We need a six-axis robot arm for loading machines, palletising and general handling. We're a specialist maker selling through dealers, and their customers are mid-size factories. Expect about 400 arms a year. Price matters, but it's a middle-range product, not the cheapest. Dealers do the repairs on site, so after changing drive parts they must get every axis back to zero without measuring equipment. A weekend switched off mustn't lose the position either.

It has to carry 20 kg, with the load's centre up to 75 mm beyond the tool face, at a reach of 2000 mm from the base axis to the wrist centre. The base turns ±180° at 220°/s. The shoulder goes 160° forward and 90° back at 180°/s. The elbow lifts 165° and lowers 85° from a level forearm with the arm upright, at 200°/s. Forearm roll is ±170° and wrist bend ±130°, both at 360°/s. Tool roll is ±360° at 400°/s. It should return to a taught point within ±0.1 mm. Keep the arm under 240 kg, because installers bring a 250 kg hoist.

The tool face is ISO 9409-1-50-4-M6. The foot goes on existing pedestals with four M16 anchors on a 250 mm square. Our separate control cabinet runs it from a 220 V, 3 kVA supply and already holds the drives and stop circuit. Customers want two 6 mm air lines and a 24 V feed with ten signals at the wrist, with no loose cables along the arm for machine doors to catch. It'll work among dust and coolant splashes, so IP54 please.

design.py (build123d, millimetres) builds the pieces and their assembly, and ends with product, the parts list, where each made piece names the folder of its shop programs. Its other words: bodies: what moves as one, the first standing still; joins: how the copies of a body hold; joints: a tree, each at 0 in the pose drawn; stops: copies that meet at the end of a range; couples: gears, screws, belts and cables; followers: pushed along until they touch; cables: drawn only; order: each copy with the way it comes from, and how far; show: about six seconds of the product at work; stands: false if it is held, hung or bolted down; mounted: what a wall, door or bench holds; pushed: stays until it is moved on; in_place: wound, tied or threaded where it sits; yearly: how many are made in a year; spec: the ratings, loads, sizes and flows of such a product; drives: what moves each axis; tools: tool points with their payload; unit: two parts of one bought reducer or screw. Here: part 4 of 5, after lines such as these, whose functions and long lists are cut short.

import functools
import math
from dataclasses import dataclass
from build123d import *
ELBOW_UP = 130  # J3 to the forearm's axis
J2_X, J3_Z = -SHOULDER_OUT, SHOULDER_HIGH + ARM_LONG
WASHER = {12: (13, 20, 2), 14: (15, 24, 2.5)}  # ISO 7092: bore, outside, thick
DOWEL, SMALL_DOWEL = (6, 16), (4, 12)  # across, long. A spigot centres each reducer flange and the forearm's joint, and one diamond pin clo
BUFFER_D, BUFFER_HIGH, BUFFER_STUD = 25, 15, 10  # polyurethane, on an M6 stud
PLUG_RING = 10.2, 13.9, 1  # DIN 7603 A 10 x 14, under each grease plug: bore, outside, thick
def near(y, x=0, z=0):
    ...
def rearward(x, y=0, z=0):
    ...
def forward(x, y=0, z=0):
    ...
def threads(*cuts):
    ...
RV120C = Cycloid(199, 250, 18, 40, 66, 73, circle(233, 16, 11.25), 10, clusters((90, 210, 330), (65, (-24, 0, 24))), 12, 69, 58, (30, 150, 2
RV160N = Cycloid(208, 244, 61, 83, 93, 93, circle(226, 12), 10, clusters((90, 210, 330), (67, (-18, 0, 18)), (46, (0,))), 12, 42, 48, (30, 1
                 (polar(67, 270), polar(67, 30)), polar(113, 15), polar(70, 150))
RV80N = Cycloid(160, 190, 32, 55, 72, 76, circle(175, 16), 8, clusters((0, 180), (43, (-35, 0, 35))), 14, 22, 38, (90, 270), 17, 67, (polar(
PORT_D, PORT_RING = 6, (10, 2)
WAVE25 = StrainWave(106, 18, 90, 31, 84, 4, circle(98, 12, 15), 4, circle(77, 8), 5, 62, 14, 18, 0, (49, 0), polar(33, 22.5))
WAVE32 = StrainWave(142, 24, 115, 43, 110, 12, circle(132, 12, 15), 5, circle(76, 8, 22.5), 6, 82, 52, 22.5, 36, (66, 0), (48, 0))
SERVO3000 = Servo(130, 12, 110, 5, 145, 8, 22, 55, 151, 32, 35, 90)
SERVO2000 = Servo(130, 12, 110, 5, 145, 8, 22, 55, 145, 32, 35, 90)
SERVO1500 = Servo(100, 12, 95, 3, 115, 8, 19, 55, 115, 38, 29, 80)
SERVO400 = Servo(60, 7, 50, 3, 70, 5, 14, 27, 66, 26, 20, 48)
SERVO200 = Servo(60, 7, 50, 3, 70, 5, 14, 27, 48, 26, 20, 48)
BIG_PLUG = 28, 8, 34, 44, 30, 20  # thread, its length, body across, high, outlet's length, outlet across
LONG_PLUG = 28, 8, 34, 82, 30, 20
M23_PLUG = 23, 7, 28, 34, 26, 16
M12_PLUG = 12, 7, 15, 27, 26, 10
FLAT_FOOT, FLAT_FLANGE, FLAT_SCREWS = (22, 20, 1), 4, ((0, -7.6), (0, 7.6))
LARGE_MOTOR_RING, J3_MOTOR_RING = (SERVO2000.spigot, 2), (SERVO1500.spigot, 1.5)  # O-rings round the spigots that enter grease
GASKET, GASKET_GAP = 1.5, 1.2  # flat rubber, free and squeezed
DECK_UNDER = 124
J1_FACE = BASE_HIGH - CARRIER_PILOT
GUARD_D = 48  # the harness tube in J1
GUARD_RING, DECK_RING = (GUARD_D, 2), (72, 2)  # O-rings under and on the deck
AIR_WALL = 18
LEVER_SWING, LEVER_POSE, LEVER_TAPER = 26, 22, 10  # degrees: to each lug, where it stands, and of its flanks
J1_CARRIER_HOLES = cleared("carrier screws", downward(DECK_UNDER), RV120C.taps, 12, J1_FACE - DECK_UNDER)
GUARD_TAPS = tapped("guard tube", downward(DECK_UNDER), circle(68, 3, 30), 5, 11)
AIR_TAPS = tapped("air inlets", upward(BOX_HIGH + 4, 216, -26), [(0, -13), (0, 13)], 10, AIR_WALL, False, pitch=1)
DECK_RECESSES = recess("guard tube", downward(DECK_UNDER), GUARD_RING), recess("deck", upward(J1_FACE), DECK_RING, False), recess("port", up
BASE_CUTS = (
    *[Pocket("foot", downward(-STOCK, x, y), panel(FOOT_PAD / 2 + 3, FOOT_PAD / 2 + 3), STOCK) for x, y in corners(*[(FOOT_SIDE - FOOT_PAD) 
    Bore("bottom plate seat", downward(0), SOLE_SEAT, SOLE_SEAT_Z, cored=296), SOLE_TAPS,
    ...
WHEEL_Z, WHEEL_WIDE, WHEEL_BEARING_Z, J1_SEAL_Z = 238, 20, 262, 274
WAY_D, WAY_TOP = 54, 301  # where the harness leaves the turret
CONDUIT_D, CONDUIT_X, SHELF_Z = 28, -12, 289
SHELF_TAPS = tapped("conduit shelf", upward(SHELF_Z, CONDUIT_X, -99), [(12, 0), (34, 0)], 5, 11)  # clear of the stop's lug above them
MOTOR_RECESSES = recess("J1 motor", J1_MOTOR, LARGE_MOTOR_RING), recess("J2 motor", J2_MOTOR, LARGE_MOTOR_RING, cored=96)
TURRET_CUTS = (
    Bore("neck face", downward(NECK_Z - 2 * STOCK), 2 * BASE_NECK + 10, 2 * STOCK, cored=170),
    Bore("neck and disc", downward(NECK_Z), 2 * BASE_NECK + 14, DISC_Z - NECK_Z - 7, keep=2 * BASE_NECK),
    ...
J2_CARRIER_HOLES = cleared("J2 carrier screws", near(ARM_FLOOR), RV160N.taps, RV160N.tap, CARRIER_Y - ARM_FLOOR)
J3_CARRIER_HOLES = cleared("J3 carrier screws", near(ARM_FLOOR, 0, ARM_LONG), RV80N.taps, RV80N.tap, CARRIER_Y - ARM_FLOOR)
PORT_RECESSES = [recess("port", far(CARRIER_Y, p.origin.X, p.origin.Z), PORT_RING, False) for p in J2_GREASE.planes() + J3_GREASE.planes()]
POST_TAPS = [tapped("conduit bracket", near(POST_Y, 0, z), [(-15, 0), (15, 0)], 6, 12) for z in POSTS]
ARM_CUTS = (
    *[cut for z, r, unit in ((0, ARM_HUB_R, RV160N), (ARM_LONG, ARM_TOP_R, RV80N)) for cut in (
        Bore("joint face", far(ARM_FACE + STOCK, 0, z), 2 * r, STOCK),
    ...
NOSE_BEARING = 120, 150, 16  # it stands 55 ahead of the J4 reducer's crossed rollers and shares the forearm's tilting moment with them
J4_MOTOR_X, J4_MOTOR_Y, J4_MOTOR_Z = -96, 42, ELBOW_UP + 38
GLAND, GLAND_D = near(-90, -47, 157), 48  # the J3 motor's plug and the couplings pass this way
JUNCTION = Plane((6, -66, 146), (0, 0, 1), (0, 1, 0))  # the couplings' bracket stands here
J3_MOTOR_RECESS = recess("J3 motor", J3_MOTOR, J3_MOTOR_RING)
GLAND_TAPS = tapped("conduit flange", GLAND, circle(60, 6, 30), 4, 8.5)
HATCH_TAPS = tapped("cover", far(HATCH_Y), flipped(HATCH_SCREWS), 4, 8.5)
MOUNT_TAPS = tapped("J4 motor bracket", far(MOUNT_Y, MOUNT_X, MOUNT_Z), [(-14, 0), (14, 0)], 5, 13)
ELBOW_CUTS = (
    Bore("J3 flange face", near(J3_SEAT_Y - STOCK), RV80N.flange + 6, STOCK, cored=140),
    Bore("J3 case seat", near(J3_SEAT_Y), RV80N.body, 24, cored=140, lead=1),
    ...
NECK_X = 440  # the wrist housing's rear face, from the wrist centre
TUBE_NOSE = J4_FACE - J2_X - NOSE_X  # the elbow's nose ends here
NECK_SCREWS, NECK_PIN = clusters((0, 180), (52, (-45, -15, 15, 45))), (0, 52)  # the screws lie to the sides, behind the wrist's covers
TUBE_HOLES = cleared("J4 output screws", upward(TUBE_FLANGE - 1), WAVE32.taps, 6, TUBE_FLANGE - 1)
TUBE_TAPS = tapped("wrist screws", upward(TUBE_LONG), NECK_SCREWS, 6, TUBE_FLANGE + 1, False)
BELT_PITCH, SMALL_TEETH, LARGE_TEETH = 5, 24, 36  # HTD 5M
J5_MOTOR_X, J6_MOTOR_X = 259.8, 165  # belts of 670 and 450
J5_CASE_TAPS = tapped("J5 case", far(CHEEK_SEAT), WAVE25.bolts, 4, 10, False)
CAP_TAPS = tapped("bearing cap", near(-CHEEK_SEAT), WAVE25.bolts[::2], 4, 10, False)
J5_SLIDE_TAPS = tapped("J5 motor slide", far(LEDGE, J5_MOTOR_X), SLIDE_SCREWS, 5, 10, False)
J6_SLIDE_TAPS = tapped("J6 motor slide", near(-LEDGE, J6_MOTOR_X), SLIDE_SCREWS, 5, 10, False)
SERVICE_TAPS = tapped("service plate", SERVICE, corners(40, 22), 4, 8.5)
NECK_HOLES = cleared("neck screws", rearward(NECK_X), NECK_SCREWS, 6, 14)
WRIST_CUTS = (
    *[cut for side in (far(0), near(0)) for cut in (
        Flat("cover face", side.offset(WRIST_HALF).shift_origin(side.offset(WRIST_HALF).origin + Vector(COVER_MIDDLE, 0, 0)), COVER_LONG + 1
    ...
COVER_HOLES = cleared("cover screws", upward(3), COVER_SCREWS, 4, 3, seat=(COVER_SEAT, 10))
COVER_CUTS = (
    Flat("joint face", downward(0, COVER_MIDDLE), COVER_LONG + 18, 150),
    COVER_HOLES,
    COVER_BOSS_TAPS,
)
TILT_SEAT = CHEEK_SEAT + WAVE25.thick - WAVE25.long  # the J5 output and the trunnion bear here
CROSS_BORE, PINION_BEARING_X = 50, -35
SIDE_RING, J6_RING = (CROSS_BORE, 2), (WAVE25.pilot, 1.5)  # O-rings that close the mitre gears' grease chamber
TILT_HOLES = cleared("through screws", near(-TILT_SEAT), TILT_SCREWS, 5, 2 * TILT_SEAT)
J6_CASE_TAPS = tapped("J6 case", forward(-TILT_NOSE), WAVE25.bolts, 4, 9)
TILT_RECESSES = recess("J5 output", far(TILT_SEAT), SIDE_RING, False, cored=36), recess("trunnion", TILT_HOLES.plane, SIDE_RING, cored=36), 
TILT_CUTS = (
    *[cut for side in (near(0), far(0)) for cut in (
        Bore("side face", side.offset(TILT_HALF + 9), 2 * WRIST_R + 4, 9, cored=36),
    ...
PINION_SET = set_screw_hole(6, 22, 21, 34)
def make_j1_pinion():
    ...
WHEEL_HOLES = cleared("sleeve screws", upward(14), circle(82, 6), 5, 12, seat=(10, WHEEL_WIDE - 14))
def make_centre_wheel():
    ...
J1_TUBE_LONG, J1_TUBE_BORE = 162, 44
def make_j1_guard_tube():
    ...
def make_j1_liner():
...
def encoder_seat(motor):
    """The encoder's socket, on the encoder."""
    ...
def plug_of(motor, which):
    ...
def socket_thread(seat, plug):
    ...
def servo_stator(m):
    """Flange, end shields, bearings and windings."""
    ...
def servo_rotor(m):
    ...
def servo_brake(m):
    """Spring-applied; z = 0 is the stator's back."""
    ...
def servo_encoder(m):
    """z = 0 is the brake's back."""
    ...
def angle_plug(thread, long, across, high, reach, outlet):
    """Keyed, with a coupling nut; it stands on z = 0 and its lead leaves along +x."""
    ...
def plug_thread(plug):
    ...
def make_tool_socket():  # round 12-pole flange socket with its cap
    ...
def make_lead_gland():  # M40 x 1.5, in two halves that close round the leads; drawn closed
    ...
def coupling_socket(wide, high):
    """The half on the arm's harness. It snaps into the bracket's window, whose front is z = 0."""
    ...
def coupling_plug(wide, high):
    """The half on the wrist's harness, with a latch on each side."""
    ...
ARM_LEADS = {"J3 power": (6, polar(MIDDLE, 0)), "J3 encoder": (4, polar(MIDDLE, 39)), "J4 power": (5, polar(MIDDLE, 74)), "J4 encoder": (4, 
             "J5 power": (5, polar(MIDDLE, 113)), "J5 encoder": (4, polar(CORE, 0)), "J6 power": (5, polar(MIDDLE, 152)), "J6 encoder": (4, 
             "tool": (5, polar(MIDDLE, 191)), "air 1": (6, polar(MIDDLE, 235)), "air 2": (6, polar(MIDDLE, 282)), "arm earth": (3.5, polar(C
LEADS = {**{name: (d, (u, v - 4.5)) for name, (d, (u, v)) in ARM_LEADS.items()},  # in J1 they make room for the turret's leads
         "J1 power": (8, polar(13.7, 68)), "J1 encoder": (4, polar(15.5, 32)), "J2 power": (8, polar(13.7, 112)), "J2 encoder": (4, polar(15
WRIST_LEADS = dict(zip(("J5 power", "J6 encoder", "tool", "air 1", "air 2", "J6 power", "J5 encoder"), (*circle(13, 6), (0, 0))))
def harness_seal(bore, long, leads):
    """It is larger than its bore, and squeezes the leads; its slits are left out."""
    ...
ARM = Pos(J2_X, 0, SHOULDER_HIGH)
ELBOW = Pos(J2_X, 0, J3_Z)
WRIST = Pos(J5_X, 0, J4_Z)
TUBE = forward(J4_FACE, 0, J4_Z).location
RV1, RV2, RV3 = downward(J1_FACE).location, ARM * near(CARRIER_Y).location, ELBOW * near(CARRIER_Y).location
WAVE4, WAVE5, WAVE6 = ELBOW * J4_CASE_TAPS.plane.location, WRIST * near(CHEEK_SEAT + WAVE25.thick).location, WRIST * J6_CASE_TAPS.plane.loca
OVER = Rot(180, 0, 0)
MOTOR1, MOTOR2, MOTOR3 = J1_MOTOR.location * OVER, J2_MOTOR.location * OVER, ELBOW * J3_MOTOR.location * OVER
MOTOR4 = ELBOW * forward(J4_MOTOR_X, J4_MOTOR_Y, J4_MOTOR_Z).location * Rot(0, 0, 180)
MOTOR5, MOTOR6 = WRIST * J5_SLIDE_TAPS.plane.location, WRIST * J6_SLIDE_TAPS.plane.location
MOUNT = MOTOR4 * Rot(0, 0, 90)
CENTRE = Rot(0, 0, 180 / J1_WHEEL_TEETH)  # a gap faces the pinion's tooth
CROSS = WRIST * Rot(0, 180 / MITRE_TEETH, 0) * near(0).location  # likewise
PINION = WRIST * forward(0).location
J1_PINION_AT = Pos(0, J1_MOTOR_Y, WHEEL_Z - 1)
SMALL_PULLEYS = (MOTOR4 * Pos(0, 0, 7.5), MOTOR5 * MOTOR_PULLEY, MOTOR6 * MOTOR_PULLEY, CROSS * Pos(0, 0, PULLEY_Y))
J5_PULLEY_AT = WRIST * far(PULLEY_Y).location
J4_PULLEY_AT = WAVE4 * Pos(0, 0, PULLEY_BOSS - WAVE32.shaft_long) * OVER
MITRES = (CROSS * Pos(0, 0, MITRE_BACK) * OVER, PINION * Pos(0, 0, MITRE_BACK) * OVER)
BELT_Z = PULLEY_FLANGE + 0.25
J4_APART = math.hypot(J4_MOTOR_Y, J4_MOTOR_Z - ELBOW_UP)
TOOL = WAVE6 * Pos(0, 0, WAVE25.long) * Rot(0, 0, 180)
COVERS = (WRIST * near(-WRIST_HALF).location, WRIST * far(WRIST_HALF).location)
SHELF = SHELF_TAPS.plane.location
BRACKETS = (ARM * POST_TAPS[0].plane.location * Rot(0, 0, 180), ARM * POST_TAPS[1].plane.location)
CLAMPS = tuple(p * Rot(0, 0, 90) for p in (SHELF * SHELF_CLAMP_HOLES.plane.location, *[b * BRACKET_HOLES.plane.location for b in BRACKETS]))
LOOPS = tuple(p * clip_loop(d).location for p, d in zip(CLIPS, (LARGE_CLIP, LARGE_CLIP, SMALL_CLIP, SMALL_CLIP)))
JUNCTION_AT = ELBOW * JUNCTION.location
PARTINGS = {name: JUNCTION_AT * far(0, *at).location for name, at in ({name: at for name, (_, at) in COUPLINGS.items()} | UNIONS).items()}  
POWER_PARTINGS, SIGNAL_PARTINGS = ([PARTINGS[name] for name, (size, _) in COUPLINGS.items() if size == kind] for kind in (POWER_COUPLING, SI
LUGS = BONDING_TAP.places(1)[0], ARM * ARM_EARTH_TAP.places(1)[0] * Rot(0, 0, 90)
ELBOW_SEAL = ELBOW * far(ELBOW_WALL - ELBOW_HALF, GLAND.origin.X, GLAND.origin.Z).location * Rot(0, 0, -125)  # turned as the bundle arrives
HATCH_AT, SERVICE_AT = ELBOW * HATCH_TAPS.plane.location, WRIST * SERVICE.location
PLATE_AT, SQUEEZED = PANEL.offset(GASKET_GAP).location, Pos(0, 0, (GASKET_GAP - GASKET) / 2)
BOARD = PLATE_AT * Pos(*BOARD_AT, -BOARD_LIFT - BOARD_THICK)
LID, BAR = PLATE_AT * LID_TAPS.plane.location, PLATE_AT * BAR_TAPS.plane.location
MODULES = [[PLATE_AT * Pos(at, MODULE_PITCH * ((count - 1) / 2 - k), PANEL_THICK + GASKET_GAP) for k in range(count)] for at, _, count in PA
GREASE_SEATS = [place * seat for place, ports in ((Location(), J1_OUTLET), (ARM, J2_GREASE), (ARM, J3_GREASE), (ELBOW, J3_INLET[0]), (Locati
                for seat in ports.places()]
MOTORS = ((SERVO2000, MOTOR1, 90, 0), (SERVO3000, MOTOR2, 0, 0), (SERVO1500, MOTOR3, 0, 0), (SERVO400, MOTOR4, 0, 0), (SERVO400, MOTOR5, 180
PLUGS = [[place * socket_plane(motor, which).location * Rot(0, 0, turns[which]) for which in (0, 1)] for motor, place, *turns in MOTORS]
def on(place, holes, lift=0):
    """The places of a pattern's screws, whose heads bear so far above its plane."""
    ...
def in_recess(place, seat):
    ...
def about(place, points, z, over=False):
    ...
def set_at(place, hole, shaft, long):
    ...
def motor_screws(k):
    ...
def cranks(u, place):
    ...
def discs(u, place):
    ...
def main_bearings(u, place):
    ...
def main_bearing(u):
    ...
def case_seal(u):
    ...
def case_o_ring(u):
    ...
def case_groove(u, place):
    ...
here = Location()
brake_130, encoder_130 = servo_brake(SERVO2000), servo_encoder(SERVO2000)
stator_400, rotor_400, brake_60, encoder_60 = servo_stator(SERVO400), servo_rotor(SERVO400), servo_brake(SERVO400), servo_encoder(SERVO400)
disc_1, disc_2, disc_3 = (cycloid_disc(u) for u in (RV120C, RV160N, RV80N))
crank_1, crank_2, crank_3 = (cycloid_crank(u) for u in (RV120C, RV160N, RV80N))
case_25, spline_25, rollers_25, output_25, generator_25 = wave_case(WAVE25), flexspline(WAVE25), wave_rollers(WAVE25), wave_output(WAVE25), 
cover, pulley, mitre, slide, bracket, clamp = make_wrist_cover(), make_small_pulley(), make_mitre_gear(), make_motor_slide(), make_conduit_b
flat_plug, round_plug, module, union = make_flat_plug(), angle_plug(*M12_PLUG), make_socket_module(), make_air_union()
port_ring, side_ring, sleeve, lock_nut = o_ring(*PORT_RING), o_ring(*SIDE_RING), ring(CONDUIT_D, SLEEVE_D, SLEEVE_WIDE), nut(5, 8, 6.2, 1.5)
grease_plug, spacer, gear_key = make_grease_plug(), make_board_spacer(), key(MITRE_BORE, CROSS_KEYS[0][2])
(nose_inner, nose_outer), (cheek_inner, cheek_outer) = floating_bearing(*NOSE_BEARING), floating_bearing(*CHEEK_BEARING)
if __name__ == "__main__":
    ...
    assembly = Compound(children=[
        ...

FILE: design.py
        RV1 * Pos(0, 0, -12.5) * case_seal(RV120C),  # J1 lip seal-1
        case_groove(RV120C, RV1) * o_ring(*case_o_ring(RV120C)),  # J1 O ring-1
        CENTRE * Pos(0, 0, J1_FACE) * make_centre_sleeve(),  # J1 input gear-1
        CENTRE * Pos(0, 0, WHEEL_Z) * make_centre_wheel(),  # Centre wheel-1
        *[p * cap_screw(5, 20) for p in on(CENTRE * Pos(0, 0, WHEEL_Z), WHEEL_HOLES)],  # Centre wheel screw
        Pos(0, 0, WHEEL_BEARING_Z) * ring(60, 66, 10),  # Wheel bearing inner-1
        Pos(0, 0, WHEEL_BEARING_Z) * ring(66.1, 78, 10),  # Wheel bearing outer-1
        Pos(0, 0, J1_SEAL_Z + 8) * OVER * lip_seal(GUARD_D, 62, 8),  # J1 tube seal-1
        Pos(0, 0, DECK_UNDER) * make_j1_guard_tube(),  # J1 guard tube-1
        Pos(0, 0, DECK_UNDER + J1_TUBE_LONG) * make_j1_liner(),  # J1 liner-1
        in_recess(here, DECK_RECESSES[0]) * o_ring(*GUARD_RING),  # Guard tube O ring-1
        in_recess(here, DECK_RECESSES[1]) * o_ring(*DECK_RING),  # Deck O ring-1
        *[p * port_ring for p in (in_recess(here, DECK_RECESSES[2]), *[in_recess(ARM, seat) for seat in PORT_RECESSES])],  # Port O ring
        *[in_recess(here, seat) * o_ring(*LARGE_MOTOR_RING) for seat in MOTOR_RECESSES],  # Large motor O ring
        in_recess(ELBOW, J3_MOTOR_RECESS) * o_ring(*J3_MOTOR_RING),  # J3 motor O ring-1
        Pos(0, 0, WAY_TOP) * harness_seal(WAY_D, 12, LEADS),  # J1 harness seal-1
        ELBOW_SEAL * harness_seal(GLAND_D, 8, {name: lead for name, lead in ARM_LEADS.items() if name != "arm earth"}),  # Elbow harness seal-1
        *[p * cap_screw(5, 14) for p in on(here, GUARD_TAPS, 5)],  # J1 tube screw
        *[p * cap_screw(12, 35) for p in on(here, J1_CARRIER_HOLES)],  # J1 carrier screw
        *[p * cap_screw(10, 40) for p in about(RV1, RV120C.bolts, -RV120C.flange_from)],  # J1 case screw
        J1_PINION_AT * make_j1_pinion(),  # J1 pinion-1
        set_at(J1_PINION_AT, PINION_SET, 22, 10) * set_screw(6, 10),  # Pinion set screw-1

        MOTOR1 * servo_stator(SERVO2000),  # Stator 2 kW-1
        MOTOR1 * servo_rotor(SERVO2000),  # Rotor 2 kW-1
        MOTOR1 * Pos(0, 0, -SERVO2000.stator) * brake_130,  # Brake 2 kW-1
        MOTOR1 * Pos(0, 0, -SERVO2000.stator - SERVO2000.brake) * encoder_130,  # Encoder 2 kW-1
        MOTOR2 * servo_stator(SERVO3000),  # Stator 3 kW-1
        MOTOR2 * servo_rotor(SERVO3000),  # Rotor 3 kW-1
        MOTOR2 * Pos(0, 0, -SERVO3000.stator) * brake_130,  # Brake 3 kW-1
        MOTOR2 * Pos(0, 0, -SERVO3000.stator - SERVO3000.brake) * encoder_130,  # Encoder 3 kW-1
        *[p * cap_screw(8, 25) for p in motor_screws(0) + motor_screws(1)],  # Large motor screw
        PLUGS[0][0] * angle_plug(*LONG_PLUG),  # J1 power plug-1
        PLUGS[1][0] * angle_plug(*BIG_PLUG),  # J2 power plug-1
        PLUGS[2][0] * angle_plug(*M23_PLUG),  # J3 power plug-1
        *[plugs[1] * round_plug for plugs in PLUGS[:3]],  # Encoder plug
        *[plugs[0] * flat_plug for plugs in PLUGS[3:]],  # Small power plug
        *[plugs[1] * flat_plug for plugs in PLUGS[3:]],  # Small encoder plug
        *[p * cap_screw(2, 8) for plugs in PLUGS[3:] for plug in plugs for p in about(plug, FLAT_SCREWS, FLAT_FLANGE)],  # Plug screw

        RV2 * cycloid_case(RV160N),  # J2 reducer case-1
        RV2 * cycloid_carrier(RV160N),  # J2 reducer carrier-1
        *[p * disc_2 for p in discs(RV160N, RV2)],  # J2 cycloid disc
        *[p * crank_2 for p in cranks(RV160N, RV2)],  # J2 crankshaft
        *[p * main_bearing(RV160N) for p in main_bearings(RV160N, RV2)],  # J2 main bearing
        RV2 * Pos(0, 0, -12.5) * case_seal(RV160N),  # J2 lip seal-1
        case_groove(RV160N, RV2) * o_ring(*case_o_ring(RV160N)),  # J2 O ring-1
        MOTOR2 * OVER * cycloid_input(RV160N, SERVO3000, 90),  # J2 input gear-1
        *[p * cap_screw(10, 40) for p in about(RV2, RV160N.bolts, -RV160N.flange_from)],  # J2 case screw
        *[p * ring(*WASHER[12]) for p in on(ARM, J2_CARRIER_HOLES)],  # J2 carrier washer
        *[p * cap_screw(12, 50) for p in on(ARM, J2_CARRIER_HOLES, WASHER[12][2])],  # J2 carrier screw

        RV3 * cycloid_case(RV80N),  # J3 reducer case-1
        RV3 * cycloid_carrier(RV80N),  # J3 reducer carrier-1
        *[p * disc_3 for p in discs(RV80N, RV3)],  # J3 cycloid disc
        *[p * crank_3 for p in cranks(RV80N, RV3)],  # J3 crankshaft
        *[p * main_bearing(RV80N) for p in main_bearings(RV80N, RV3)],  # J3 main bearing
        RV3 * Pos(0, 0, -12.5) * case_seal(RV80N),  # J3 lip seal-1
        case_groove(RV80N, RV3) * o_ring(*case_o_ring(RV80N)),  # J3 O ring-1
        MOTOR3 * OVER * cycloid_input(RV80N, SERVO1500, 76),  # J3 input gear-1
        *[set_at(p * OVER, input_set(m), m.shaft, 8) * set_screw(5, 8) for m, p, *_ in MOTORS[1:3]],  # Input gear set screw
        *[p * cap_screw(8, 40) for p in about(RV3, RV80N.bolts, -RV80N.flange_from)],  # J3 case screw
        *[p * ring(*WASHER[14]) for p in on(ARM, J3_CARRIER_HOLES)],  # J3 carrier washer
        *[p * cap_screw(14, 50) for p in on(ARM, J3_CARRIER_HOLES, WASHER[14][2])],  # J3 carrier screw
        *[p * ring(*PLUG_RING) for p in GREASE_SEATS],  # Sealing ring
        *[p * Pos(0, 0, PLUG_RING[2]) * grease_plug for p in GREASE_SEATS],  # Grease plug
        MOTOR3 * servo_stator(SERVO1500),  # Stator 1500 W-1
        MOTOR3 * servo_rotor(SERVO1500),  # Rotor 1500 W-1
        MOTOR3 * Pos(0, 0, -SERVO1500.stator) * servo_brake(SERVO1500),  # Brake 1500 W-1
        MOTOR3 * Pos(0, 0, -SERVO1500.stator - SERVO1500.brake) * servo_encoder(SERVO1500),  # Encoder 1500 W-1
        *[p * cap_screw(8, 25) for p in motor_screws(2)],  # J3 motor screw

        SHELF * make_conduit_shelf(),  # Conduit shelf-1
        *[p * bracket for p in BRACKETS],  # Conduit bracket
        *[p * cap_screw(5, 12) for p in on(here, SHELF_TAPS, BRACKET_THICK)],  # Shelf screw
        *[p * cap_screw(6, 12) for taps in POST_TAPS for p in on(ARM, taps, BRACKET_THICK)],  # Bracket screw
        *[p * clamp for p in CLAMPS],  # Conduit clamp
        *[p * button_screw(5, 16) for c in CLAMPS for p in about(c, [(v, u) for u, v in CLAMP_SCREWS], SADDLE_THICK)],  # Clamp screw
        *[p * lock_nut for c in CLAMPS for p in about(c, [(v, u) for u, v in CLAMP_SCREWS], -BRACKET_THICK, True)],  # Clamp nut
        *[p * rearward(-SLEEVE_WIDE / 2, 0, SADDLE_R).location * sleeve for p in CLAMPS[1:]],  # Conduit sleeve
        CLAMPS[0] * rearward(0, 0, SADDLE_R).location * make_swivel_collar(),  # Swivel collar-1
        ELBOW * GLAND.offset(-6).location * ring(CONDUIT_D, LOCK_D - SWIVEL_PLAY, LOCK_LONG),  # Conduit lock ring-1
        ELBOW * GLAND.location * make_conduit_flange(),  # Conduit flange-1
        *[p * button_screw(4, 12) for p in on(ELBOW, GLAND_TAPS, 5)],  # Conduit flange screw
        HATCH_AT * make_elbow_cover(),  # Elbow cover-1
        *[p * button_screw(4, 10) for p in on(ELBOW, HATCH_TAPS, HATCH_THICK)],  # Elbow cover screw
        HATCH_AT * LEAD_GLAND.plane.location * make_lead_gland(),  # Lead gland-1
        HATCH_AT * LEAD_GLAND.plane.offset(-HATCH_THICK).location * OVER * nut(40, 46, 5),  # Gland nut-1
        JUNCTION_AT * make_coupling_bracket(),  # Coupling bracket-1
        *[p * cap_screw(4, 8) for p in on(JUNCTION_AT, JUNCTION_HOLES)],  # Coupling bracket screw
        *[p * coupling_socket(*POWER_COUPLING) for p in POWER_PARTINGS],  # Coupling socket
        *[p * coupling_plug(*POWER_COUPLING) for p in POWER_PARTINGS],  # Coupling plug
        *[p * coupling_socket(*SIGNAL_COUPLING) for p in SIGNAL_PARTINGS],  # Signal coupling socket
        *[p * coupling_plug(*SIGNAL_COUPLING) for p in SIGNAL_PARTINGS],  # Signal coupling plug
        *[PARTINGS[name] * union for name in UNIONS],  # Air union
        *[PARTINGS[name] * Pos(0, 0, JUNCTION_ANGLE.thick) * nut(UNION_D, 14, 4) for name in UNIONS],  # Union nut

        WAVE4 * wave_case(WAVE32),  # J4 reducer case-1
        WAVE4 * flexspline(WAVE32),  # J4 flexspline-1
        WAVE4 * wave_rollers(WAVE32),  # J4 crossed rollers-1
        WAVE4 * wave_output(WAVE32),  # J4 circular spline-1
        WAVE4 * wave_generator(WAVE32),  # J4 wave generator-1
        *[p * cap_screw(5, 35) for p in about(WAVE4, WAVE32.bolts, WAVE32.thick)],  # J4 case screw
        *[p * cap_screw(6, 20) for p in on(TUBE, TUBE_HOLES)],  # J4 output screw
        TUBE * Pos(0, 0, TUBE_NOSE - NOSE_BEARING[2]) * nose_inner,  # Nose bearing inner-1
        TUBE * Pos(0, 0, TUBE_NOSE - NOSE_BEARING[2]) * nose_outer,  # Nose bearing outer-1
        TUBE * make_j4_guard_tube(),  # J4 guard tube-1
        *[p * cap_screw(4, 10) for p in on(TUBE, J4_TUBE_HOLES)],  # J4 tube screw
        J4_PULLEY_AT * make_j4_pulley(),  # J4 pulley-1
        *[p * cap_screw(3, 16) for p in on(J4_PULLEY_AT, J4_PULLEY_HOLES)],  # J4 pulley screw
        J4_PULLEY_AT * Pos(0, 0, BELT_Z + 1) * Rot(0, 0, -math.degrees(math.acos((J4_MOTOR_Z - ELBOW_UP) / J4_APART))) * belt(LARGE_TEETH, SMALL_TEETH, J4_APART),  # J4 belt-1
        MOUNT * make_j4_motor_bracket(),  # J4 motor bracket-1
        *[p * button_screw(5, 16) for p in on(ELBOW, MOUNT_TAPS, MOUNT_THICK)],  # J4 bracket screw

        *[p * stator_400 for p in (MOTOR4, MOTOR5)],  # Stator 400 W
        *[p * rotor_400 for p in (MOTOR4, MOTOR5)],  # Rotor 400 W
        *[p * Pos(0, 0, -SERVO400.stator) * brake_60 for p in (MOTOR4, MOTOR5)],  # Brake 400 W
        *[p * Pos(0, 0, -SERVO400.stator - SERVO400.brake) * encoder_60 for p in (MOTOR4, MOTOR5)],  # Encoder 400 W
        MOTOR6 * servo_stator(SERVO200),  # Stator 200 W-1
        MOTOR6 * servo_rotor(SERVO200),  # Rotor 200 W-1
        MOTOR6 * Pos(0, 0, -SERVO200.stator) * brake_60,  # Brake 200 W-1
        MOTOR6 * Pos(0, 0, -SERVO200.stator - SERVO200.brake) * encoder_60,  # Encoder 200 W-1
        *[p * cap_screw(5, 12) for k in (3, 4, 5) for p in motor_screws(k)],  # Small motor screw
        *[p * slide for p in (MOTOR5, MOTOR6)],  # Motor slide
        *[p * cap_screw(5, 14) for p in on(WRIST, J5_SLIDE_TAPS, SLIDE_THICK) + on(WRIST, J6_SLIDE_TAPS, SLIDE_THICK)],  # Slide screw
        *[p * pulley for p in SMALL_PULLEYS],  # Small pulley
        J5_PULLEY_AT * make_j5_pulley(),  # J5 pulley-1
        *[set_at(p, pulley_set(SMALL_TEETH), 14, 8) * set_screw(4, 8) for p in (*SMALL_PULLEYS, J5_PULLEY_AT)],  # Pulley set screw
        J5_PULLEY_AT * Pos(0, 0, BELT_Z) * Rot(0, 0, -90) * belt(LARGE_TEETH, SMALL_TEETH, J5_MOTOR_X),  # J5 belt-1
        WRIST * near(-PULLEY_Y - BELT_Z).location * Rot(0, 0, -90) * belt(SMALL_TEETH, SMALL_TEETH, J6_MOTOR_X),  # J6 belt-1

        *[p * case_25 for p in (WAVE5, WAVE6)],  # Wrist reducer case
        *[p * spline_25 for p in (WAVE5, WAVE6)],  # Wrist flexspline
        *[p * rollers_25 for p in (WAVE5, WAVE6)],  # Wrist crossed rollers
        *[p * output_25 for p in (WAVE5, WAVE6)],  # Wrist circular spline
        *[p * generator_25 for p in (WAVE5, WAVE6)],  # Wrist wave generator
        *[p * cap_screw(4, 25) for p in on(WRIST, J5_CASE_TAPS, WAVE25.thick)],  # J5 case screw
        *[p * cap_screw(4, 25) for p in on(WRIST, J6_CASE_TAPS, WAVE25.thick)],  # J6 case screw
        *[p * cap_screw(5, 16) for p in on(TOOL, TOOL_HOLES)],  # Tool flange screw
        WRIST * TILT_HOLES.plane.location * make_trunnion(),  # Trunnion-1
        *[p * cap_screw(5, 100) for p in on(WRIST, TILT_HOLES, 6)],  # Through screw
        WRIST * CAP_TAPS.plane.location * make_bearing_cap(),  # Bearing cap-1
        *[p * cap_screw(4, 25) for p in on(WRIST, CAP_TAPS, WAVE25.thick)],  # Bearing cap screw
        WRIST * near(-TILT_SEAT - TRUNNION_BEARING).location * cheek_inner,  # Trunnion bearing inner-1
        WRIST * near(-TILT_SEAT - TRUNNION_BEARING).location * cheek_outer,  # Trunnion bearing outer-1
        CROSS * make_cross_shaft(),  # Cross shaft-1
        CROSS * Pos(0, 0, CROSS_SHOULDER) * ring(GEAR_BEARING[0], 23.4, GEAR_BEARING[2]),  # Gear bearing inner-1
        CROSS * Pos(0, 0, CROSS_SHOULDER) * ring(24, *GEAR_BEARING[1:]),  # Gear bearing outer-1
        CROSS * Pos(0, 0, PULLEY_Y - CROSS_BEARING[2]) * ring(CROSS_BEARING[0], 20.4, CROSS_BEARING[2]),  # Cross bearing inner-1
        CROSS * Pos(0, 0, PULLEY_Y - CROSS_BEARING[2]) * ring(21, *CROSS_BEARING[1:]),  # Cross bearing outer-1
        CROSS * Pos(0, 0, TILT_SEAT + CROSS_SEAL_Z + CROSS_SEAL[2]) * OVER * lip_seal(*CROSS_SEAL),  # Cross shaft seal-1
        CROSS * Pos(0, 0, MITRE_BACK) * ring(12.1, 18, SHIM),  # Cross shaft shim-1
        *[in_recess(WRIST, seat) * side_ring for seat in TILT_RECESSES[:2]],  # Hand O ring
        in_recess(WRIST, TILT_RECESSES[2]) * o_ring(*J6_RING),  # J6 O ring-1
        PINION * Pos(0, 0, MITRE_BACK) * ring(20.1, 26, SHIM),  # Pinion shim-1
        PINION * Pos(0, 0, 12 - PINION_BEARING_X) * make_thrust_sleeve(),  # Thrust sleeve-1
        PINION * make_pinion_shaft(),  # Pinion shaft-1
        PINION * Pos(0, 0, -PINION_BEARING_X) * ring(20, 27, 12),  # Pinion bearing inner-1
        PINION * Pos(0, 0, -PINION_BEARING_X) * ring(27.6, 42, 12),  # Pinion bearing outer-1
        *[p * mitre for p in MITRES],  # Mitre gear
        *[set_at(p, MITRE_SET, MITRE_BORE, 6) * set_screw(4, 6) for p in MITRES],  # Mitre set screw
        *[p * Pos(0, 0, CROSS_KEYS[0][1]) * gear_key for p in (CROSS, PINION)],  # Gear key
        CROSS * Pos(0, 0, CROSS_KEYS[1][1]) * key(14, CROSS_KEYS[1][2]),  # Pulley key-1

        *[p * cap_screw(6, 25) for p in about(WRIST * forward(NECK_X - NECK_HOLES.depth).location, NECK_SCREWS, 0)],  # Neck screw
        *[p * button_screw(4, 10) for c in COVERS for p in on(c, COVER_HOLES)],  # Wrist cover screw
        SERVICE_AT * make_service_plate(),  # Service plate-1
        *[p * button_screw(4, 12) for p in on(WRIST, SERVICE_TAPS, SERVICE_THICK)],  # Service plate screw
        SERVICE_AT * SERVICE_SOCKET_TAPS.plane.location * make_tool_socket(),  # Tool socket-1
        *[p * button_screw(3, 8) for p in on(SERVICE_AT, SERVICE_SOCKET_TAPS, 3)],  # Tool socket screw
    ])

YELLOW, BLACK = "#f7cf14 paint", "black paint"


def made(folder, material, finish, *cuts):
    return {"folder": folder, "material": material, "finish": finish, **({"threads": threads(*cuts)} if threads(*cuts) else {})}


def bought(name, finish=None, material=None, grams=None, tapped_holes=None):
    return {k: v for k, v in (("bought", name), ("finish", finish), ("material", material), ("grams", grams), ("threads", tapped_holes)) if v}


def male(d, pitch, long):
    return [{"male": True, "d": d, "pitch": pitch, "from": [0, 0, 0], "to": [0, 0, -long]}]

def cycloid_pieces(joint, u, name, kg, input_threads):
    shares = {"reducer case": 0.34, "reducer carrier": 0.34, "cycloid disc": 0.08, "crankshaft": 0.02, "main bearing": 0.035, "input gear": 0.04 if u is RV120C else 0.014}
    taps = {"reducer carrier": threads(cycloid_taps(u)), "input gear": input_threads}
    pieces = {f"{joint} {part}": bought(name, YELLOW if part == "reducer case" else "steel", "steel", round(1000 * kg * share, -1), taps.get(part)) for part, share in shares.items()}
    return {**pieces, f"{joint} lip seal": bought(name, "black rubber", "rubber FKM", 30), f"{joint} O ring": bought("ORING {}x{}".format(*case_o_ring(u)), "black rubber", "rubber NBR")}


def wave_pieces(joint, u, name, grams):
    shares = {"reducer case": 0.36, "flexspline": 0.03, "crossed rollers": 0.025, "circular spline": 0.445, "wave generator": 0.14}
    taps = {"circular spline": threads(*wave_taps(u)), "wave generator": threads(GENERATOR_TAPS) * bool(u.hollow)}
    return {f"{joint} {part}": bought(name, YELLOW if u is WAVE25 and share > 0.3 else "steel", "steel", round(grams * share), taps.get(part)) for part, share in shares.items()}


def servo_pieces(power, m, rating, grams):
    name = f"AC servo motor {power} 220 V, {rating}, with shaft seal, 24 V brake, and 17-bit absolute encoder that reports its thermal protector"
    stator, encoder = socket_thread(socket_plane(m, 0), plug_of(m, 0)), socket_thread(encoder_seat(m), plug_of(m, 1))
    return {f"Stator {power}": bought(name, BLACK, "steel", round(0.6 * grams), stator), f"Rotor {power}": bought(name, "steel", "steel", round(0.2 * grams)),
            f"Brake {power}": bought(name, BLACK, "steel", round(0.17 * grams)), f"Encoder {power}": bought(name, "black plastic", "PA6-GF30", round(0.03 * grams), encoder)}


def of(name, *numbers):
    """Copies of a piece: of(name, n) is the first n, of(name, a, b) those from a to b."""
    first, last = (1, *numbers)[-2:] if numbers else (1, 1)
    return [f"{name}-{k}" for k in range(first, last + 1)]


def one(*names):
    return [n if n[-2] == "-" else f"{n}-1" for n in names]


def plugs_of(first, last):
    return of("Sealing ring", first, last) + of("Grease plug", first, last)


def case_of(joint):
    return one(f"{joint} reducer case", f"{joint} lip seal") + of(f"{joint} main bearing", 2)


def carrier_of(joint, u):
    return one(f"{joint} reducer carrier") + of(f"{joint} cycloid disc", 2) + of(f"{joint} crankshaft", len(u.cranks))


def motor_case(power, k=1):
    return [f"{part} {power}-{k}" for part in ("Stator", "Brake", "Encoder")]


def motor(power, k=1):
    return motor_case(power, k) + [f"Rotor {power}-{k}"]


def wave_fixed(joint, k=1):
    return [f"{joint} {part}-{k}" for part in ("reducer case", "flexspline", "crossed rollers")]


def wave(joint, k=1):
    return wave_fixed(joint, k) + [f"{joint} circular spline-{k}", f"{joint} wave generator-{k}"]


def spot(place, x=0, y=0, z=0):
    return [round(v, 2) for v in (place * Pos(x, y, z)).position]


def way(place, x=0, y=0, z=1):
    return [round(v, 4) for v in (place * Pos(x, y, z)).position - place.position]


def put(copies, side=None, travel=40):
    return {"put": one(copies) if isinstance(copies, str) and copies[0] != "@" else [copies] if isinstance(copies, str) else copies, **({"from": list(side), "travel": travel} if side else {})}


def fed(copies, *path):
    return {"put": copies, "path": [list(move) for move in path]}


def plugged(first, last, side, travel=40):
    """Grease plugs, each after its sealing ring."""
    return [put(of(name, first, last), side, travel) for name in ("Sealing ring", "Grease plug")]


def flat_plugs(k, side):
    """Both plugs of a small motor, and their screws."""
    return [put([f"Small power plug-{k}", f"Small encoder plug-{k}"], side), put(of("Plug screw", 4 * k - 3, 4 * k), side)]


def group(name, *steps):
    return {"group": name, "steps": list(steps)}


def hinge(name, parent, body, place, **more):
    return {"name": name, "type": "hinge", "on": parent, "moves": body, "at": spot(place), "axis": more.pop("axis", way(place)), **more}


UP, DOWN, NEAR, FAR, FRONT, REAR = (0, 0, 1), (0, 0, -1), (0, -1, 0), (0, 1, 0), (-1, 0, 0), (1, 0, 0)
J1_RATIO, J2_RATIO, J3_RATIO, WAVE_RATIO = 36.75, 125, 141, 50
COUPLING_SOCKETS, COUPLING_PLUGS = (of(f"Coupling {half}", 2) + of(f"Signal coupling {half}", 3) for half in ("socket", "plug"))
LEVER_RANGE = [-LEVER_SWING - LEVER_POSE, LEVER_SWING - LEVER_POSE]


def route(*stations):
    """Stations (body, point, direction); a direction that is left out lies between the neighbours."""
    points = [Vector(s[1]) for s in stations]
    return [(s[0], p, (Vector(s[2]) if s[2:] else (p - points[k - 1]).normalized() + (points[k + 1] - p).normalized()).normalized()) for k, (s, p) in enumerate(zip(stations, points))]


def strand(stations, place, packed=1):
    """One cable of a bundle: it keeps its place in the bundle's section."""
    side, before, out = Vector(*place) * packed, Vector(UP), []
    for body, point, heading in stations:
        if before.cross(heading).length > 0.001:
            side = side.rotate(Axis((0, 0, 0), before.cross(heading)), before.get_angle(heading))
        out.append((body, point + side, heading))
        before = heading
    return out


def cable(d, *stations, finish="black rubber"):
    return {"d": d, "finish": finish, "through": [[body, [round(v, 1) for v in point], [round(v, 3) for v in heading]] for body, point, heading in route(*stations)]}


def up_j1(name):
    """From the service loop through the base's clip, round the twist loop and up through the turret's clip. The bundle is packed closer than the holes of its seals."""
    place = LEADS[name][1]
    return [*strand((SERVICE_LOOP + BASE_LOOP)[::-1], place, PACKED)[::-1], *strand(J1_WAY, place), *strand(TURRET_CLIP, place, PACKED)]


def turret_lead(name, start, *ending):
    return cable(LEADS[name][0], *start, *up_j1(name), *ending)


def arm_lead(name, start, *ending, **more):
    """On through the conduit and the elbow's seal."""
    d, place = ARM_LEADS[name]
    return cable(d, *start, *up_j1(name), *strand(ARM_WAY[:-1], place, IN_CONDUIT), *[("elbow", spot(ELBOW_SEAL, *place, z), FAR) for z in (-9, 2)], *ending, **more)


def wrist_lead(name, start, *ending, **more):
    """Two cables: one ends in its coupling, and the other turns back from there through the elbow's clip, J4 and the wrist's clip."""
    socket, plug = (Vector(spot(PARTINGS[name], z=z)) for z in (UNION_ENDS if name in UNIONS else COUPLING_ENDS))
    way_on = strand(J4_WAY, WRIST_LEADS[name])
    across = way_on[0][1] - plug
    turn = "elbow", plug + across / 2 + Vector(REAR) * min(across.length / 2, 25), across
    return arm_lead(name, start, ("elbow", socket, REAR), **more), cable(ARM_LEADS[name][0], ("elbow", plug, REAR), turn, *way_on, *ending, **more)


def inside(body, place, *points):
    return [(body, spot(place, *p)) for p in points]


def into_plug(body, k, which):
    _, _, _, high, reach, outlet = LONG_PLUG if (k, which) == (0, 0) else plug_of(MOTORS[k][0], which)
    return body, spot(PLUGS[k][which], reach, 0, high - outlet / 2 - 1), way(PLUGS[k][which], -1, 0, 0)


def from_socket(k, module, u=0):
    return [("base", spot(MODULES[k][module], u, 0, -MODULE_BACK), FRONT)]


def at_bar(k, heading=FRONT):
    return "base", spot(BAR, 0, BAR_WAYS[k], BAR_THICK + 5), heading


def from_inlet(k):
    x, y, z = AIR_TAPS.planes()[k].offset(-AIR_WALL).origin
    return [("base", (x, y, z), DOWN), ("base", (x - 14, y / 2 + 6, z - 42), (-1, 0.3, -1.2))]


def through_gland(name, lift):
    gland = HATCH_AT * LEAD_GLAND.plane.location
    x, z = (gland * Pos(GLAND_LEADS[name], 0, 0)).position.X - J2_X, -LEAD_GLAND.plane.origin.Y
    return [*inside("elbow", ELBOW, (-42, -34, 152 + lift), (-22, -8, 148 + lift), (x - 12, -2, 146 + lift)), ("elbow", spot(ELBOW, x, 42, z), FAR), ("elbow", spot(gland, GLAND_LEADS[name], 0, 17), FAR)]


def into_service(place):
    return "forearm", spot(SERVICE_AT * place), UP


def into_lug(body, place):
    return body, spot(place, 15, 0, 2.5), way(place, -1, 0, -0.25)


# The harness is held on both sides of every joint that it crosses. At J1 it twists between the clips of base and turret, over a loop and the lined tube, and at J4
# between the clips of elbow and wrist, both by 300 degrees a metre. At J2 and J3 it bends in a free loop of its conduit, which reaches both ends of the range with
# bends of about three diameters. Ahead of the base's clip lies a service loop, so that the connector plate comes 200 mm off its box.
# The conduit is corrugated; it is drawn plain, and without the branch where the arm's earth wire leaves it
PACKED, IN_CONDUIT = 0.85, 0.75
SERVICE_LOOP = route(("base", (162, -10, 44), (-1, -0.8, -0.3)), ("base", (112, -54, 32)), ("base", (66, -80, 28), (-1, -0.25, 0)), ("base", (24, -64, 62), (0, 0.5, 1)), ("base", (66, -44, 96), (1, 0.1, 0)))
BASE_LOOP = route(*[("base", spot(LOOPS[0], z=z), FAR) for z in (6, -6)], ("base", (74, 66, 72), (-1, 0.1, -0.25)),
                  ("base", (-50, 86, 46), FRONT), ("base", (-98, 38, 42), NEAR), ("base", (-54, -7, 46), (1, 0, 0.15)), ("base", (0, 0, 100), UP))
J1_WAY = route(("base", (0, 0, DECK_UNDER - 8), UP), ("turret", (0, 0, WAY_TOP), UP))
TURRET_CLIP = route(*[("turret", spot(LOOPS[1], z=z), UP) for z in (4, -4)])
CLAMPED = [spot(p, z=SADDLE_R) for p in CLAMPS]
CONDUIT = route(("turret", (CONDUIT_X, -112, CLAMPED[0][2] + 2), (0, -1, -0.1)), ("turret", CLAMPED[0], NEAR),
                ("turret", (-28, -256, 311), (-0.4, -0.9, -0.05)), ("turret", (-83, -334, 325), (-0.75, -0.55, 0.45)), ("lower arm", (-143, -347, 378), (-0.6, 0.25, 0.75)), ("lower arm", (-165, -315, 428), (-0.05, 0.65, 0.7)),
                ("lower arm", CLAMPED[1], way(CLAMPS[1], -1, 0, 0)), *[("lower arm", (J2_X, -230, z), UP) for z in (580, 1175)], ("lower arm", CLAMPED[2], way(CLAMPS[2], 1, 0, 0)),
                ("lower arm", (-177, -328, 1335), (-0.5, -0.6, 0.7)), ("elbow", (-234, -339, 1412), (-0.6, 0.4, 0.75)), ("elbow", (-265, -284, 1453), (-0.15, 0.85, 0.25)), ("elbow", (-230, -175, 1455), (0.7, 0.75, -0.2)),
                ("elbow", spot(ELBOW * GLAND.location, z=14), FAR), ("elbow", spot(ELBOW * GLAND.location, z=-5), FAR))
ARM_WAY = [*route(("turret", (-3, -38, 361), (-0.1, -1, -0.1)), ("turret", (-9, -76, 333), (-0.1, -0.7, -0.7))), *CONDUIT]
J4_WAY = route(("elbow", spot(ELBOW, JUNCTION.origin.X + COUPLING_ENDS[1], 0, ELBOW_UP), FRONT), ("elbow", spot(LOOPS[2], z=7), FRONT), ("forearm", spot(TUBE, z=10), FRONT),
               *[("forearm", spot(LOOPS[3], z=z), FRONT) for z in (40, -7)])
CABLES = [
    cable(CONDUIT_D, *CONDUIT),
    turret_lead("J1 power", from_socket(0, 0), ("turret", (38, 14, 360)), ("turret", (88, 22, 346)), ("turret", (125, 55, 332)), into_plug("turret", 0, 0)),
    turret_lead("J1 encoder", from_socket(1, 0, 10), *inside("turret", Location(), (42, 14, 384), (108, 42, 404), (132, 52, 450), (122, 52, 492), (88, 52, 494)), into_plug("turret", 0, 1)),
    turret_lead("J2 power", from_socket(0, 1), *inside("turret", Location(), (-22, 24, 360), (-56, 50, 348), (-105, 92, 316)), into_plug("turret", 1, 0)),
    turret_lead("J2 encoder", from_socket(1, 0), *inside("turret", Location(), (-25, 20, 370), (-50, 42, 362), (-100, 100, 346), (-132, 158, 350)), into_plug("turret", 1, 1)),
    arm_lead("J3 power", from_socket(0, 2), *through_gland("J3 power", 0), *inside("elbow", ELBOW, (48, 138, 116), (82, 116, 72)), into_plug("elbow", 2, 0)),
    arm_lead("J3 encoder", from_socket(1, 0, -10), *through_gland("J3 encoder", 6), *inside("elbow", ELBOW, (38, 158, 96)), into_plug("elbow", 2, 1)),
    arm_lead("J4 power", from_socket(0, 3, 10), ("elbow", spot(ELBOW, -52, -44, 178), (-0.25, 0.4, 1)), ("elbow", spot(ELBOW, -54, -15, 203), (0.4, 1, 0)), into_plug("elbow", 3, 0)),
    arm_lead("J4 encoder", from_socket(1, 1, 10), *inside("elbow", ELBOW, (-34, -38, 184), (-14, -10, 202)), into_plug("elbow", 3, 1)),
    *wrist_lead("J5 power", from_socket(0, 3), *inside("forearm", WRIST, (316, 8, 34)), into_plug("forearm", 4, 0)),
    *wrist_lead("J5 encoder", from_socket(1, 1), *inside("forearm", WRIST, (316, -28, 37)), into_plug("forearm", 4, 1)),
    *wrist_lead("J6 power", from_socket(0, 3, -10), *inside("forearm", WRIST, (300, -24, 42), (230, -29, 41)), into_plug("forearm", 5, 0)),
    *wrist_lead("J6 encoder", from_socket(1, 1, -10), *inside("forearm", WRIST, (300, 22, 42), (226, 24, 41)), into_plug("forearm", 5, 1)),
    *wrist_lead("tool", from_socket(1, 2, 8), *inside("forearm", WRIST, (300, -3, 36)), into_service(SERVICE_SOCKET_TAPS.plane.location * Pos(0, 0, -14))),
    *[c for k in (0, 1) for c in wrist_lead(f"air {k + 1}", from_inlet(k), into_service(SERVICE_AIR_TAPS.places(-AIR_WALL)[k]), finish="black plastic")],
    cable(4, *from_socket(1, 2, -8), ("base", (198, 8, 46), (0, 1, -0.4)), ("base", (212, 22, 38), (1, 0, -0.3)), ("base", spot(BOARD, 58, -33, 7), NEAR), ("base", spot(BOARD, 24, -33, 7), NEAR), ("base", spot(BOARD, BOARD_PLUG[0] + 8, BOARD_PLUG[1], 8), NEAR)),
    cable(4, ("base", spot(PLATE_AT, POWER_SOCKET[0], 36, PANEL_THICK + GASKET_GAP), FRONT), ("base", (204, 42, 98)), at_bar(0, REAR), finish="green plastic"),
    cable(4, at_bar(1), *inside("base", Location(), (192, 44, 100), (178, 70, 76), (158, 66, 44), (142, 48, 66), (152, 24, 100), (140, -20, 109), (105, -30, 113)), into_lug("base", LUGS[0]), finish="green plastic"),
    cable(ARM_LEADS["arm earth"][0], at_bar(3), *up_j1("arm earth"), *strand(ARM_WAY[:10], ARM_LEADS["arm earth"][1], IN_CONDUIT),
          *inside("lower arm", ARM, (-20, -216, 200), (-44, -204, 172), (-58, -194, 95)), into_lug("lower arm", LUGS[1]), finish="green plastic"),
]

product = {
    "name": "Six-axis industrial robot arm, 20 kg, 2000 mm",
    "yearly": 400,
    "pieces": {
        "Base": made("base", "ductile iron", YELLOW, *BASE_CUTS),
        "Turret": made("turret", "ductile iron", YELLOW, *TURRET_CUTS),
        "Lower arm": made("lower_arm", "aluminium A356", YELLOW, *ARM_CUTS),
        "Elbow housing": made("elbow_housing", "aluminium A356", YELLOW, *ELBOW_CUTS),
        "Forearm tube": made("forearm_tube", "aluminium A356", YELLOW, TUBE_TAPS),
        "Wrist housing": made("wrist_housing", "aluminium A356", YELLOW, *WRIST_CUTS),
        "Wrist cover": made("wrist_cover", "aluminium A356", YELLOW, *COVER_CUTS),
        "Tilting body": made("tilting_body", "aluminium A356", YELLOW, *TILT_CUTS),
        "Tool flange": made("tool_flange", "steel C45", "blackened steel", TOOL_TAPS),
        "Connector plate": made("connector_plate", "mild steel S235", BLACK, *PLATE_TAPS),
        "Battery lid": made("battery_lid", "aluminium 5052-H32", BLACK),
        "Lid gasket": made("lid_gasket", "rubber NBR", "black rubber"),
        "Bottom plate": made("bottom_plate", "aluminium 5052-H32", BLACK),
        "Box gasket": made("box_gasket", "rubber NBR", "black rubber"),
        "Bottom gasket": made("bottom_gasket", "rubber NBR", "black rubber"),
        "Battery board": made("battery_board", "FR4", "green"),
        "Stop lever": made("stop_lever", "alloy steel 42CrMo4", "blackened steel"),
        "Stop pin": made("stop_pin", "alloy steel 42CrMo4", "blackened steel"),
        "Centre wheel": made("centre_wheel", "case-hardening steel 16MnCr5", "steel"),
        "J1 pinion": made("j1_pinion", "case-hardening steel 16MnCr5", "steel", PINION_SET),
        "J1 guard tube": made("j1_guard_tube", "steel C45", "blackened steel"),
        "J1 liner": made("j1_liner", "acetal (POM)", "white plastic"),
        "J4 guard tube": made("j4_guard_tube", "acetal (POM)", "white plastic"),
        "Conduit shelf": made("conduit_shelf", "structural steel S355", BLACK),
        "Conduit bracket": made("conduit_bracket", "structural steel S355", BLACK),
        "Clip bracket": made("clip_bracket", "structural steel S355", BLACK, TURRET_CLIP_TAP),
        "Coupling bracket": made("coupling_bracket", "stainless steel 304", "stainless steel"),
        "Conduit clamp": made("conduit_clamp", "stainless steel 304", "stainless steel"),
        "Conduit flange": made("conduit_flange", "acetal (POM)", "black plastic"),
        "Elbow cover": made("elbow_cover", "aluminium 5052-H32", YELLOW),
        "J4 motor bracket": made("j4_motor_bracket", "mild steel S235", "zinc steel", MOUNT_MOTOR_TAPS),
        "Motor slide": made("motor_slide", "mild steel S235", "zinc steel", SLIDE_TAPS),
        "J4 pulley": made("j4_pulley", "aluminium 6061-T6", "aluminium"),
        "J5 pulley": made("j5_pulley", "aluminium 6061-T6", "aluminium", pulley_set(LARGE_TEETH)),
        "Small pulley": made("small_pulley", "aluminium 6061-T6", "aluminium", pulley_set(SMALL_TEETH)),
        "Trunnion": made("trunnion", "steel C45", "steel"),
        "Bearing cap": made("bearing_cap", "aluminium 6061-T6", "aluminium"),
        "Cross shaft": made("cross_shaft", "alloy steel 42CrMo4", "steel"),
        "Pinion shaft": made("pinion_shaft", "alloy steel 42CrMo4", "steel"),
        "Thrust sleeve": made("thrust_sleeve", "aluminium 6061-T6", "aluminium"),
        "Service plate": made("service_plate", "mild steel S235", BLACK, SERVICE_SOCKET_TAPS, SERVICE_AIR_TAPS),
        **cycloid_pieces("J1", RV120C, "hollow cycloidal reducer 120C, 36.75:1, 1176 N m, tilting moment 3920 N m", 19.5, threads(SLEEVE_TAPS)),
        **cycloid_pieces("J2", RV160N, "compact cycloidal reducer size 160, 125:1, 1600 N m", 22.1, threads(input_set(SERVO3000))),
        **cycloid_pieces("J3", RV80N, "compact cycloidal reducer size 80, 141:1, 784 N m", 9.3, threads(input_set(SERVO1500))),
        **wave_pieces("J4", WAVE32, "hollow strain wave reducer size 32, 50:1, 99 N m", 3400),
        **wave_pieces("Wrist", WAVE25, "strain wave reducer size 25, 50:1, 51 N m", 1600),
        **servo_pieces("2 kW", SERVO2000, "10 N m, 4000 rpm at most, 10 A", 10500),
        **servo_pieces("3 kW", SERVO3000, "14.3 N m, 4000 rpm at most, 16 A", 13200),
        **servo_pieces("1500 W", SERVO1500, "4.77 N m, 5000 rpm at most, 8.2 A", 5600),
        **servo_pieces("400 W", SERVO400, "1.27 N m, 6000 rpm at most, 2.8 A", 1500),
        **servo_pieces("200 W", SERVO200, "0.64 N m, 6000 rpm at most, 1.6 A", 1150),
        "J1 power plug": bought("long angled circular power plug, 7 poles, 500 V 40 A", "black plastic", "zinc", 180, plug_thread(LONG_PLUG)),
        "J2 power plug": bought("angled circular power plug, 7 poles, 500 V 40 A", "black plastic", "zinc", 110, plug_thread(BIG_PLUG)),
        "J3 power plug": bought("angled M23 power plug, 6 poles, 630 V 28 A", "black plastic", "zinc", 80, plug_thread(M23_PLUG)),
        "Encoder plug": bought("angled M12 signal plug, 8 poles, 30 V 2 A", "black plastic", "PA6", 25, plug_thread(M12_PLUG)),
        "Small power plug": bought("flat angled power and brake plug for a servo motor of frame 60, 6 poles, 250 V 5 A", "black plastic", "PA6", 8),
        "Small encoder plug": bought("flat angled encoder plug for a servo motor of frame 60, 9 poles, 30 V 1 A", "black plastic", "PA6", 8),
        **{name: bought("heavy-duty bulkhead socket size 16B with pins: three crimp modules of 3 poles 400 V 40 A, one of 17 poles 250 V 10 A, and earth", finish, material, grams)
           for name, finish, material, grams in (("Power socket", "grey paint", "aluminium", 190), ("Power module", "grey plastic", "PC", 18))},
        **{name: bought("heavy-duty bulkhead signal socket size 10B with sleeves: three crimp modules of 12 poles", finish, material, grams)
           for name, finish, material, grams in (("Panel socket", "grey paint", "aluminium", 140), ("Signal module", "grey plastic", "PC", 14))},
        "Power socket gasket": bought("flange gasket for a bulkhead housing of size 16B", "black rubber", "rubber NBR", 4),
        **{f"Coupling {half}": bought(f"keyed wire-to-wire {half} with latch, 8 poles at 4.2 mm pitch, 600 V 9 A", "black plastic", "PA6", 5) for half in ("socket", "plug")},
        **{f"Signal coupling {half}": bought(f"keyed wire-to-wire {half} with latch, 12 poles at 3 mm pitch, 250 V 5 A", "black plastic", "PA6", 3) for half in ("socket", "plug")},
        "Air union": bought("push-in bulkhead union M12x1 for 6 mm tube", "chrome", "brass", 14, [{"male": True, "d": UNION_D, "pitch": 1, "from": [0, 0, 0], "to": [0, 0, 10]}]),
        "Union nut": bought("thin nut M12x1 for a bulkhead union", "chrome", "brass", 2, [{"male": False, "d": UNION_D, "pitch": 1, "from": [0, 0, 0], "to": [0, 0, 4]}]),
        "Earth bar": bought("earth bar 12x4x92 with five M4 terminal screws", "tin", "brass", 48),
        "Socket gasket": bought("flange gasket for a bulkhead housing of size 10B", "black rubber", "rubber NBR", 3),
        "Tool socket": bought("circular flange socket, 12 poles, 24 V 3 A", "aluminium", "aluminium", 30),
        "Air fitting": bought("push-in bulkhead elbow M10x1 for 6 mm tube", "chrome", "brass", 16, male(10, 1, AIR_WALL)),
        "Lead gland": bought("split cable gland M40x1.5 for two cables", "black plastic", "PA6", 35, male(40, 1.5, 10)),
        "Gland nut": bought("split lock nut M40x1.5 for a cable gland", "black plastic", "PA6", 5, [{"male": False, "d": 40, "pitch": 1.5, "from": [0, 0, 0], "to": [0, 0, 5]}]),
        "Large clip": bought("cushioned cable clip DIN 3016, 32x12", "zinc steel", "steel", 14),
        "Small clip": bought("cushioned cable clip DIN 3016, 20x12", "zinc steel", "steel", 9),
        "Buffer": bought(f"polyurethane stop buffer {BUFFER_D}x{BUFFER_HIGH} on an M6 steel stud", "black rubber", "TPU", 14, male(6, 1, BUFFER_STUD)),
        **{name: bought("hardened and ground dowel pin {}x{} with a diamond head and a press-fit shank r6".format(*size), "steel", "steel", grams) for name, size, grams in (("Dowel", DOWEL, 2.7), ("Small dowel", SMALL_DOWEL, 0.9))},
        "Guide dowel": bought("ISO2338 {}x{}".format(*SMALL_DOWEL)),
        "Cross shaft shim": bought("pack of shim rings DIN 988 12x18", "steel", "steel", 1),
        "Pinion shim": bought("pack of shim rings DIN 988 20x26", "steel", "steel", 2),
        "Clamp nut": bought("ISO7040 M5"),
        "Grease plug": bought("screw plug DIN 908 M10x1", YELLOW, "steel", 7, male(10, 1, 8)),
        "Sealing ring": bought("copper sealing ring DIN 7603 A 10x14x1", "copper", "copper", 0.6),
        "Lever screw": bought("shoulder screw ISO 7379 16x25 M12", "blackened steel", "steel", 90, male(12, 1.75, 18)),
        "Board spacer": bought(f"hexagon spacer M3x{BOARD_LIFT}, male and female", "brass", "brass", 2, male(3, 0.5, 3) + [{"male": False, "d": 3, "pitch": 0.5, "from": [0, 0, BOARD_LIFT], "to": [0, 0, 2]}]),
        "Mitre gear": bought("mitre gear module 1.5, 24 teeth, hardened, bore 12 with keyway", "steel", "steel", 85, threads(MITRE_SET)),
        "Gear key": bought("parallel key DIN 6885 A 4x4x12", "steel", "steel", 1.5),
        "Pulley key": bought("parallel key DIN 6885 A 5x5x10", "steel", "steel", 2),
        "J4 belt": bought("toothed belt HTD 265-5M-9", "black rubber", "rubber CR", 9),
        "J5 belt": bought("toothed belt HTD 670-5M-9", "black rubber", "rubber CR", 22),
        "J6 belt": bought("toothed belt HTD 450-5M-9", "black rubber", "rubber CR", 15),
        "J1 tube seal": bought("lip seal DIN 3760 48x62x8", "black rubber", "rubber NBR", 14),
        "Cross shaft seal": bought("lip seal DIN 3760 {}x{}x{}".format(*CROSS_SEAL), "black rubber", "rubber FKM", 4),
        **{f"Nose bearing {r}": bought("ball bearing 61824-2RS, {}x{}x{}".format(*NOSE_BEARING), "steel", "steel", 325) for r in ("inner", "outer")},
        **{f"Wheel bearing {r}": bought("ball bearing 6812, 60x78x10", "steel", "steel", 52) for r in ("inner", "outer")},
        **{f"Trunnion bearing {r}": bought("ball bearing 6810-2RS, {}x{}x{}".format(*CHEEK_BEARING), "steel", "steel", 26) for r in ("inner", "outer")},
        **{f"Gear bearing {r}": bought("ball bearing 6003-2RS C3, {}x{}x{}".format(*GEAR_BEARING), "steel", "steel", 20) for r in ("inner", "outer")},
        **{f"Cross bearing {r}": bought("ball bearing 6002-2RS C3, {}x{}x{}".format(*CROSS_BEARING), "steel", "steel", 15) for r in ("inner", "outer")},
        **{f"Pinion bearing {r}": bought("BEARING 6004") for r in ("inner", "outer")},
        "Earth lock washer": bought("toothed lock washer DIN 6798 A M5", "zinc steel", "steel", 0.4),
        "Earth lug": bought("ring terminal DIN 46234 M5 for 6 mm2", "tin", "copper", 1.8),
        "J1 harness seal": bought("slit multiple sealing insert for 16 cables, 54x12", "black rubber", "rubber NBR", 30),
        "Elbow harness seal": bought(f"slit multiple sealing insert for 11 cables, {GLAND_D}x8", "black rubber", "rubber NBR", 18),
        "Conduit sleeve": bought("slit clamp sleeve for 28 mm conduit, 20 wide", "black rubber", "rubber EPDM", 4),  # 2 thick when free; drawn squeezed to 1.5
        "Swivel collar": bought("two-part swivel collar for 28 mm corrugated conduit", "black plastic", "PA6", 5),
        "Conduit lock ring": bought("two-part ribbed lock ring for 28 mm corrugated conduit", "black plastic", "PA6", 5),  # its ribs lie in the conduit's grooves; drawn plain
        **{f"{name} O ring": bought("ORING {}x{}".format(*size), "black rubber", "rubber NBR") for name, size in (
            ("Guard tube", GUARD_RING), ("Deck", DECK_RING), ("Port", PORT_RING), ("Large motor", LARGE_MOTOR_RING), ("J3 motor", J3_MOTOR_RING), ("Hand", SIDE_RING), ("J6", J6_RING))},
        **{f"{joint} carrier washer": bought(f"hardened washer ISO 7092 M{u.tap}", YELLOW, "steel", grams) for joint, u, grams in (("J2", RV160N, 3), ("J3", RV80N, 5))},
        # Every screw but those of the earth, the board, the lid and the plugs goes in with medium thread-locker.
        **{name: bought(f"ISO4762 {size}", YELLOW) for name, size in (
            ("J1 case screw", "M10x40"), ("J2 case screw", "M10x40"), ("J2 carrier screw", "M12x50"), ("J3 case screw", "M8x40"), ("J3 carrier screw", "M14x50"), ("J6 case screw", "M4x25"))},
        **{name: bought(f"ISO4762 {size}", "blackened steel") for name, size in (
            ("J1 carrier screw", "M12x35"), ("Centre wheel screw", "M5x20"), ("J1 tube screw", "M5x14"), ("Large motor screw", "M8x25"), ("J3 motor screw", "M8x25"),
            ("Small motor screw", "M5x12"), ("Shelf screw", "M5x12"), ("Bracket screw", "M6x12"), ("J4 case screw", "M5x35"), ("J4 output screw", "M6x20"), ("J4 tube screw", "M4x10"), ("J4 pulley screw", "M3x16"),
            ("Slide screw", "M5x14"), ("J5 case screw", "M4x25"), ("Tool flange screw", "M5x16"), ("Through screw", "M5x100"), ("Bearing cap screw", "M4x25"), ("Neck screw", "M6x25"))},
        **{name: bought(f"ISO4762 {size}") for name, size in (("Panel socket screw", "M4x10"), ("Earth screw", "M5x10"), ("Clip screw", "M5x10"), ("Board screw", "M3x6"),
                                                                ("Clip bracket screw", "M5x12"), ("Coupling bracket screw", "M4x8"), ("Plug screw", "M2x8"))},
        **{name: bought(f"ISO7380 {size}", "stainless steel") for name, size in (
            ("Connector plate screw", "M5x12"), ("Lid screw", "M4x8"), ("Bottom plate screw", "M4x10"), ("Clamp screw", "M5x16"), ("J4 bracket screw", "M5x16"),
            ("Conduit flange screw", "M4x12"), ("Elbow cover screw", "M4x10"), ("Wrist cover screw", "M4x10"), ("Service plate screw", "M4x12"), ("Tool socket screw", "M3x8"))},
        **{name: bought(f"ISO4026 {size}") for name, size in (("Stop pin screw", "M8x20"), ("Pinion set screw", "M6x10"), ("Input gear set screw", "M5x8"), ("Pulley set screw", "M4x8"), ("Mitre set screw", "M4x6"))},
    },
    "bodies": {
        "base": one("Base"),
        "stop lever": one("Stop lever"),
        "turret": one("Turret", "J1 O ring", "J2 O ring", "Wheel bearing outer", "J1 tube seal", "Stop pin", "Stop pin screw", "Conduit shelf", "Conduit clamp", "Swivel collar", "J1 harness seal") + plugs_of(1, 1) + case_of("J1") + case_of("J2")
        + motor_case("2 kW") + motor_case("3 kW") + of("J1 case screw", 16) + of("J2 case screw", 12) + of("Large motor screw", 8) + one("J1 power plug", "J2 power plug") + of("Encoder plug", 2) + of("Shelf screw", 2)
        + of("Clamp screw", 2) + of("Clamp nut", 2) + of("Large motor O ring", 2) + of("Dowel", 2, 3) + one("Clip bracket", "Large clip-2", "Clip screw-2") + of("Clip bracket screw", 2),
        "centre gear": one("J1 input gear", "Centre wheel", "Wheel bearing inner") + of("Centre wheel screw", 6),
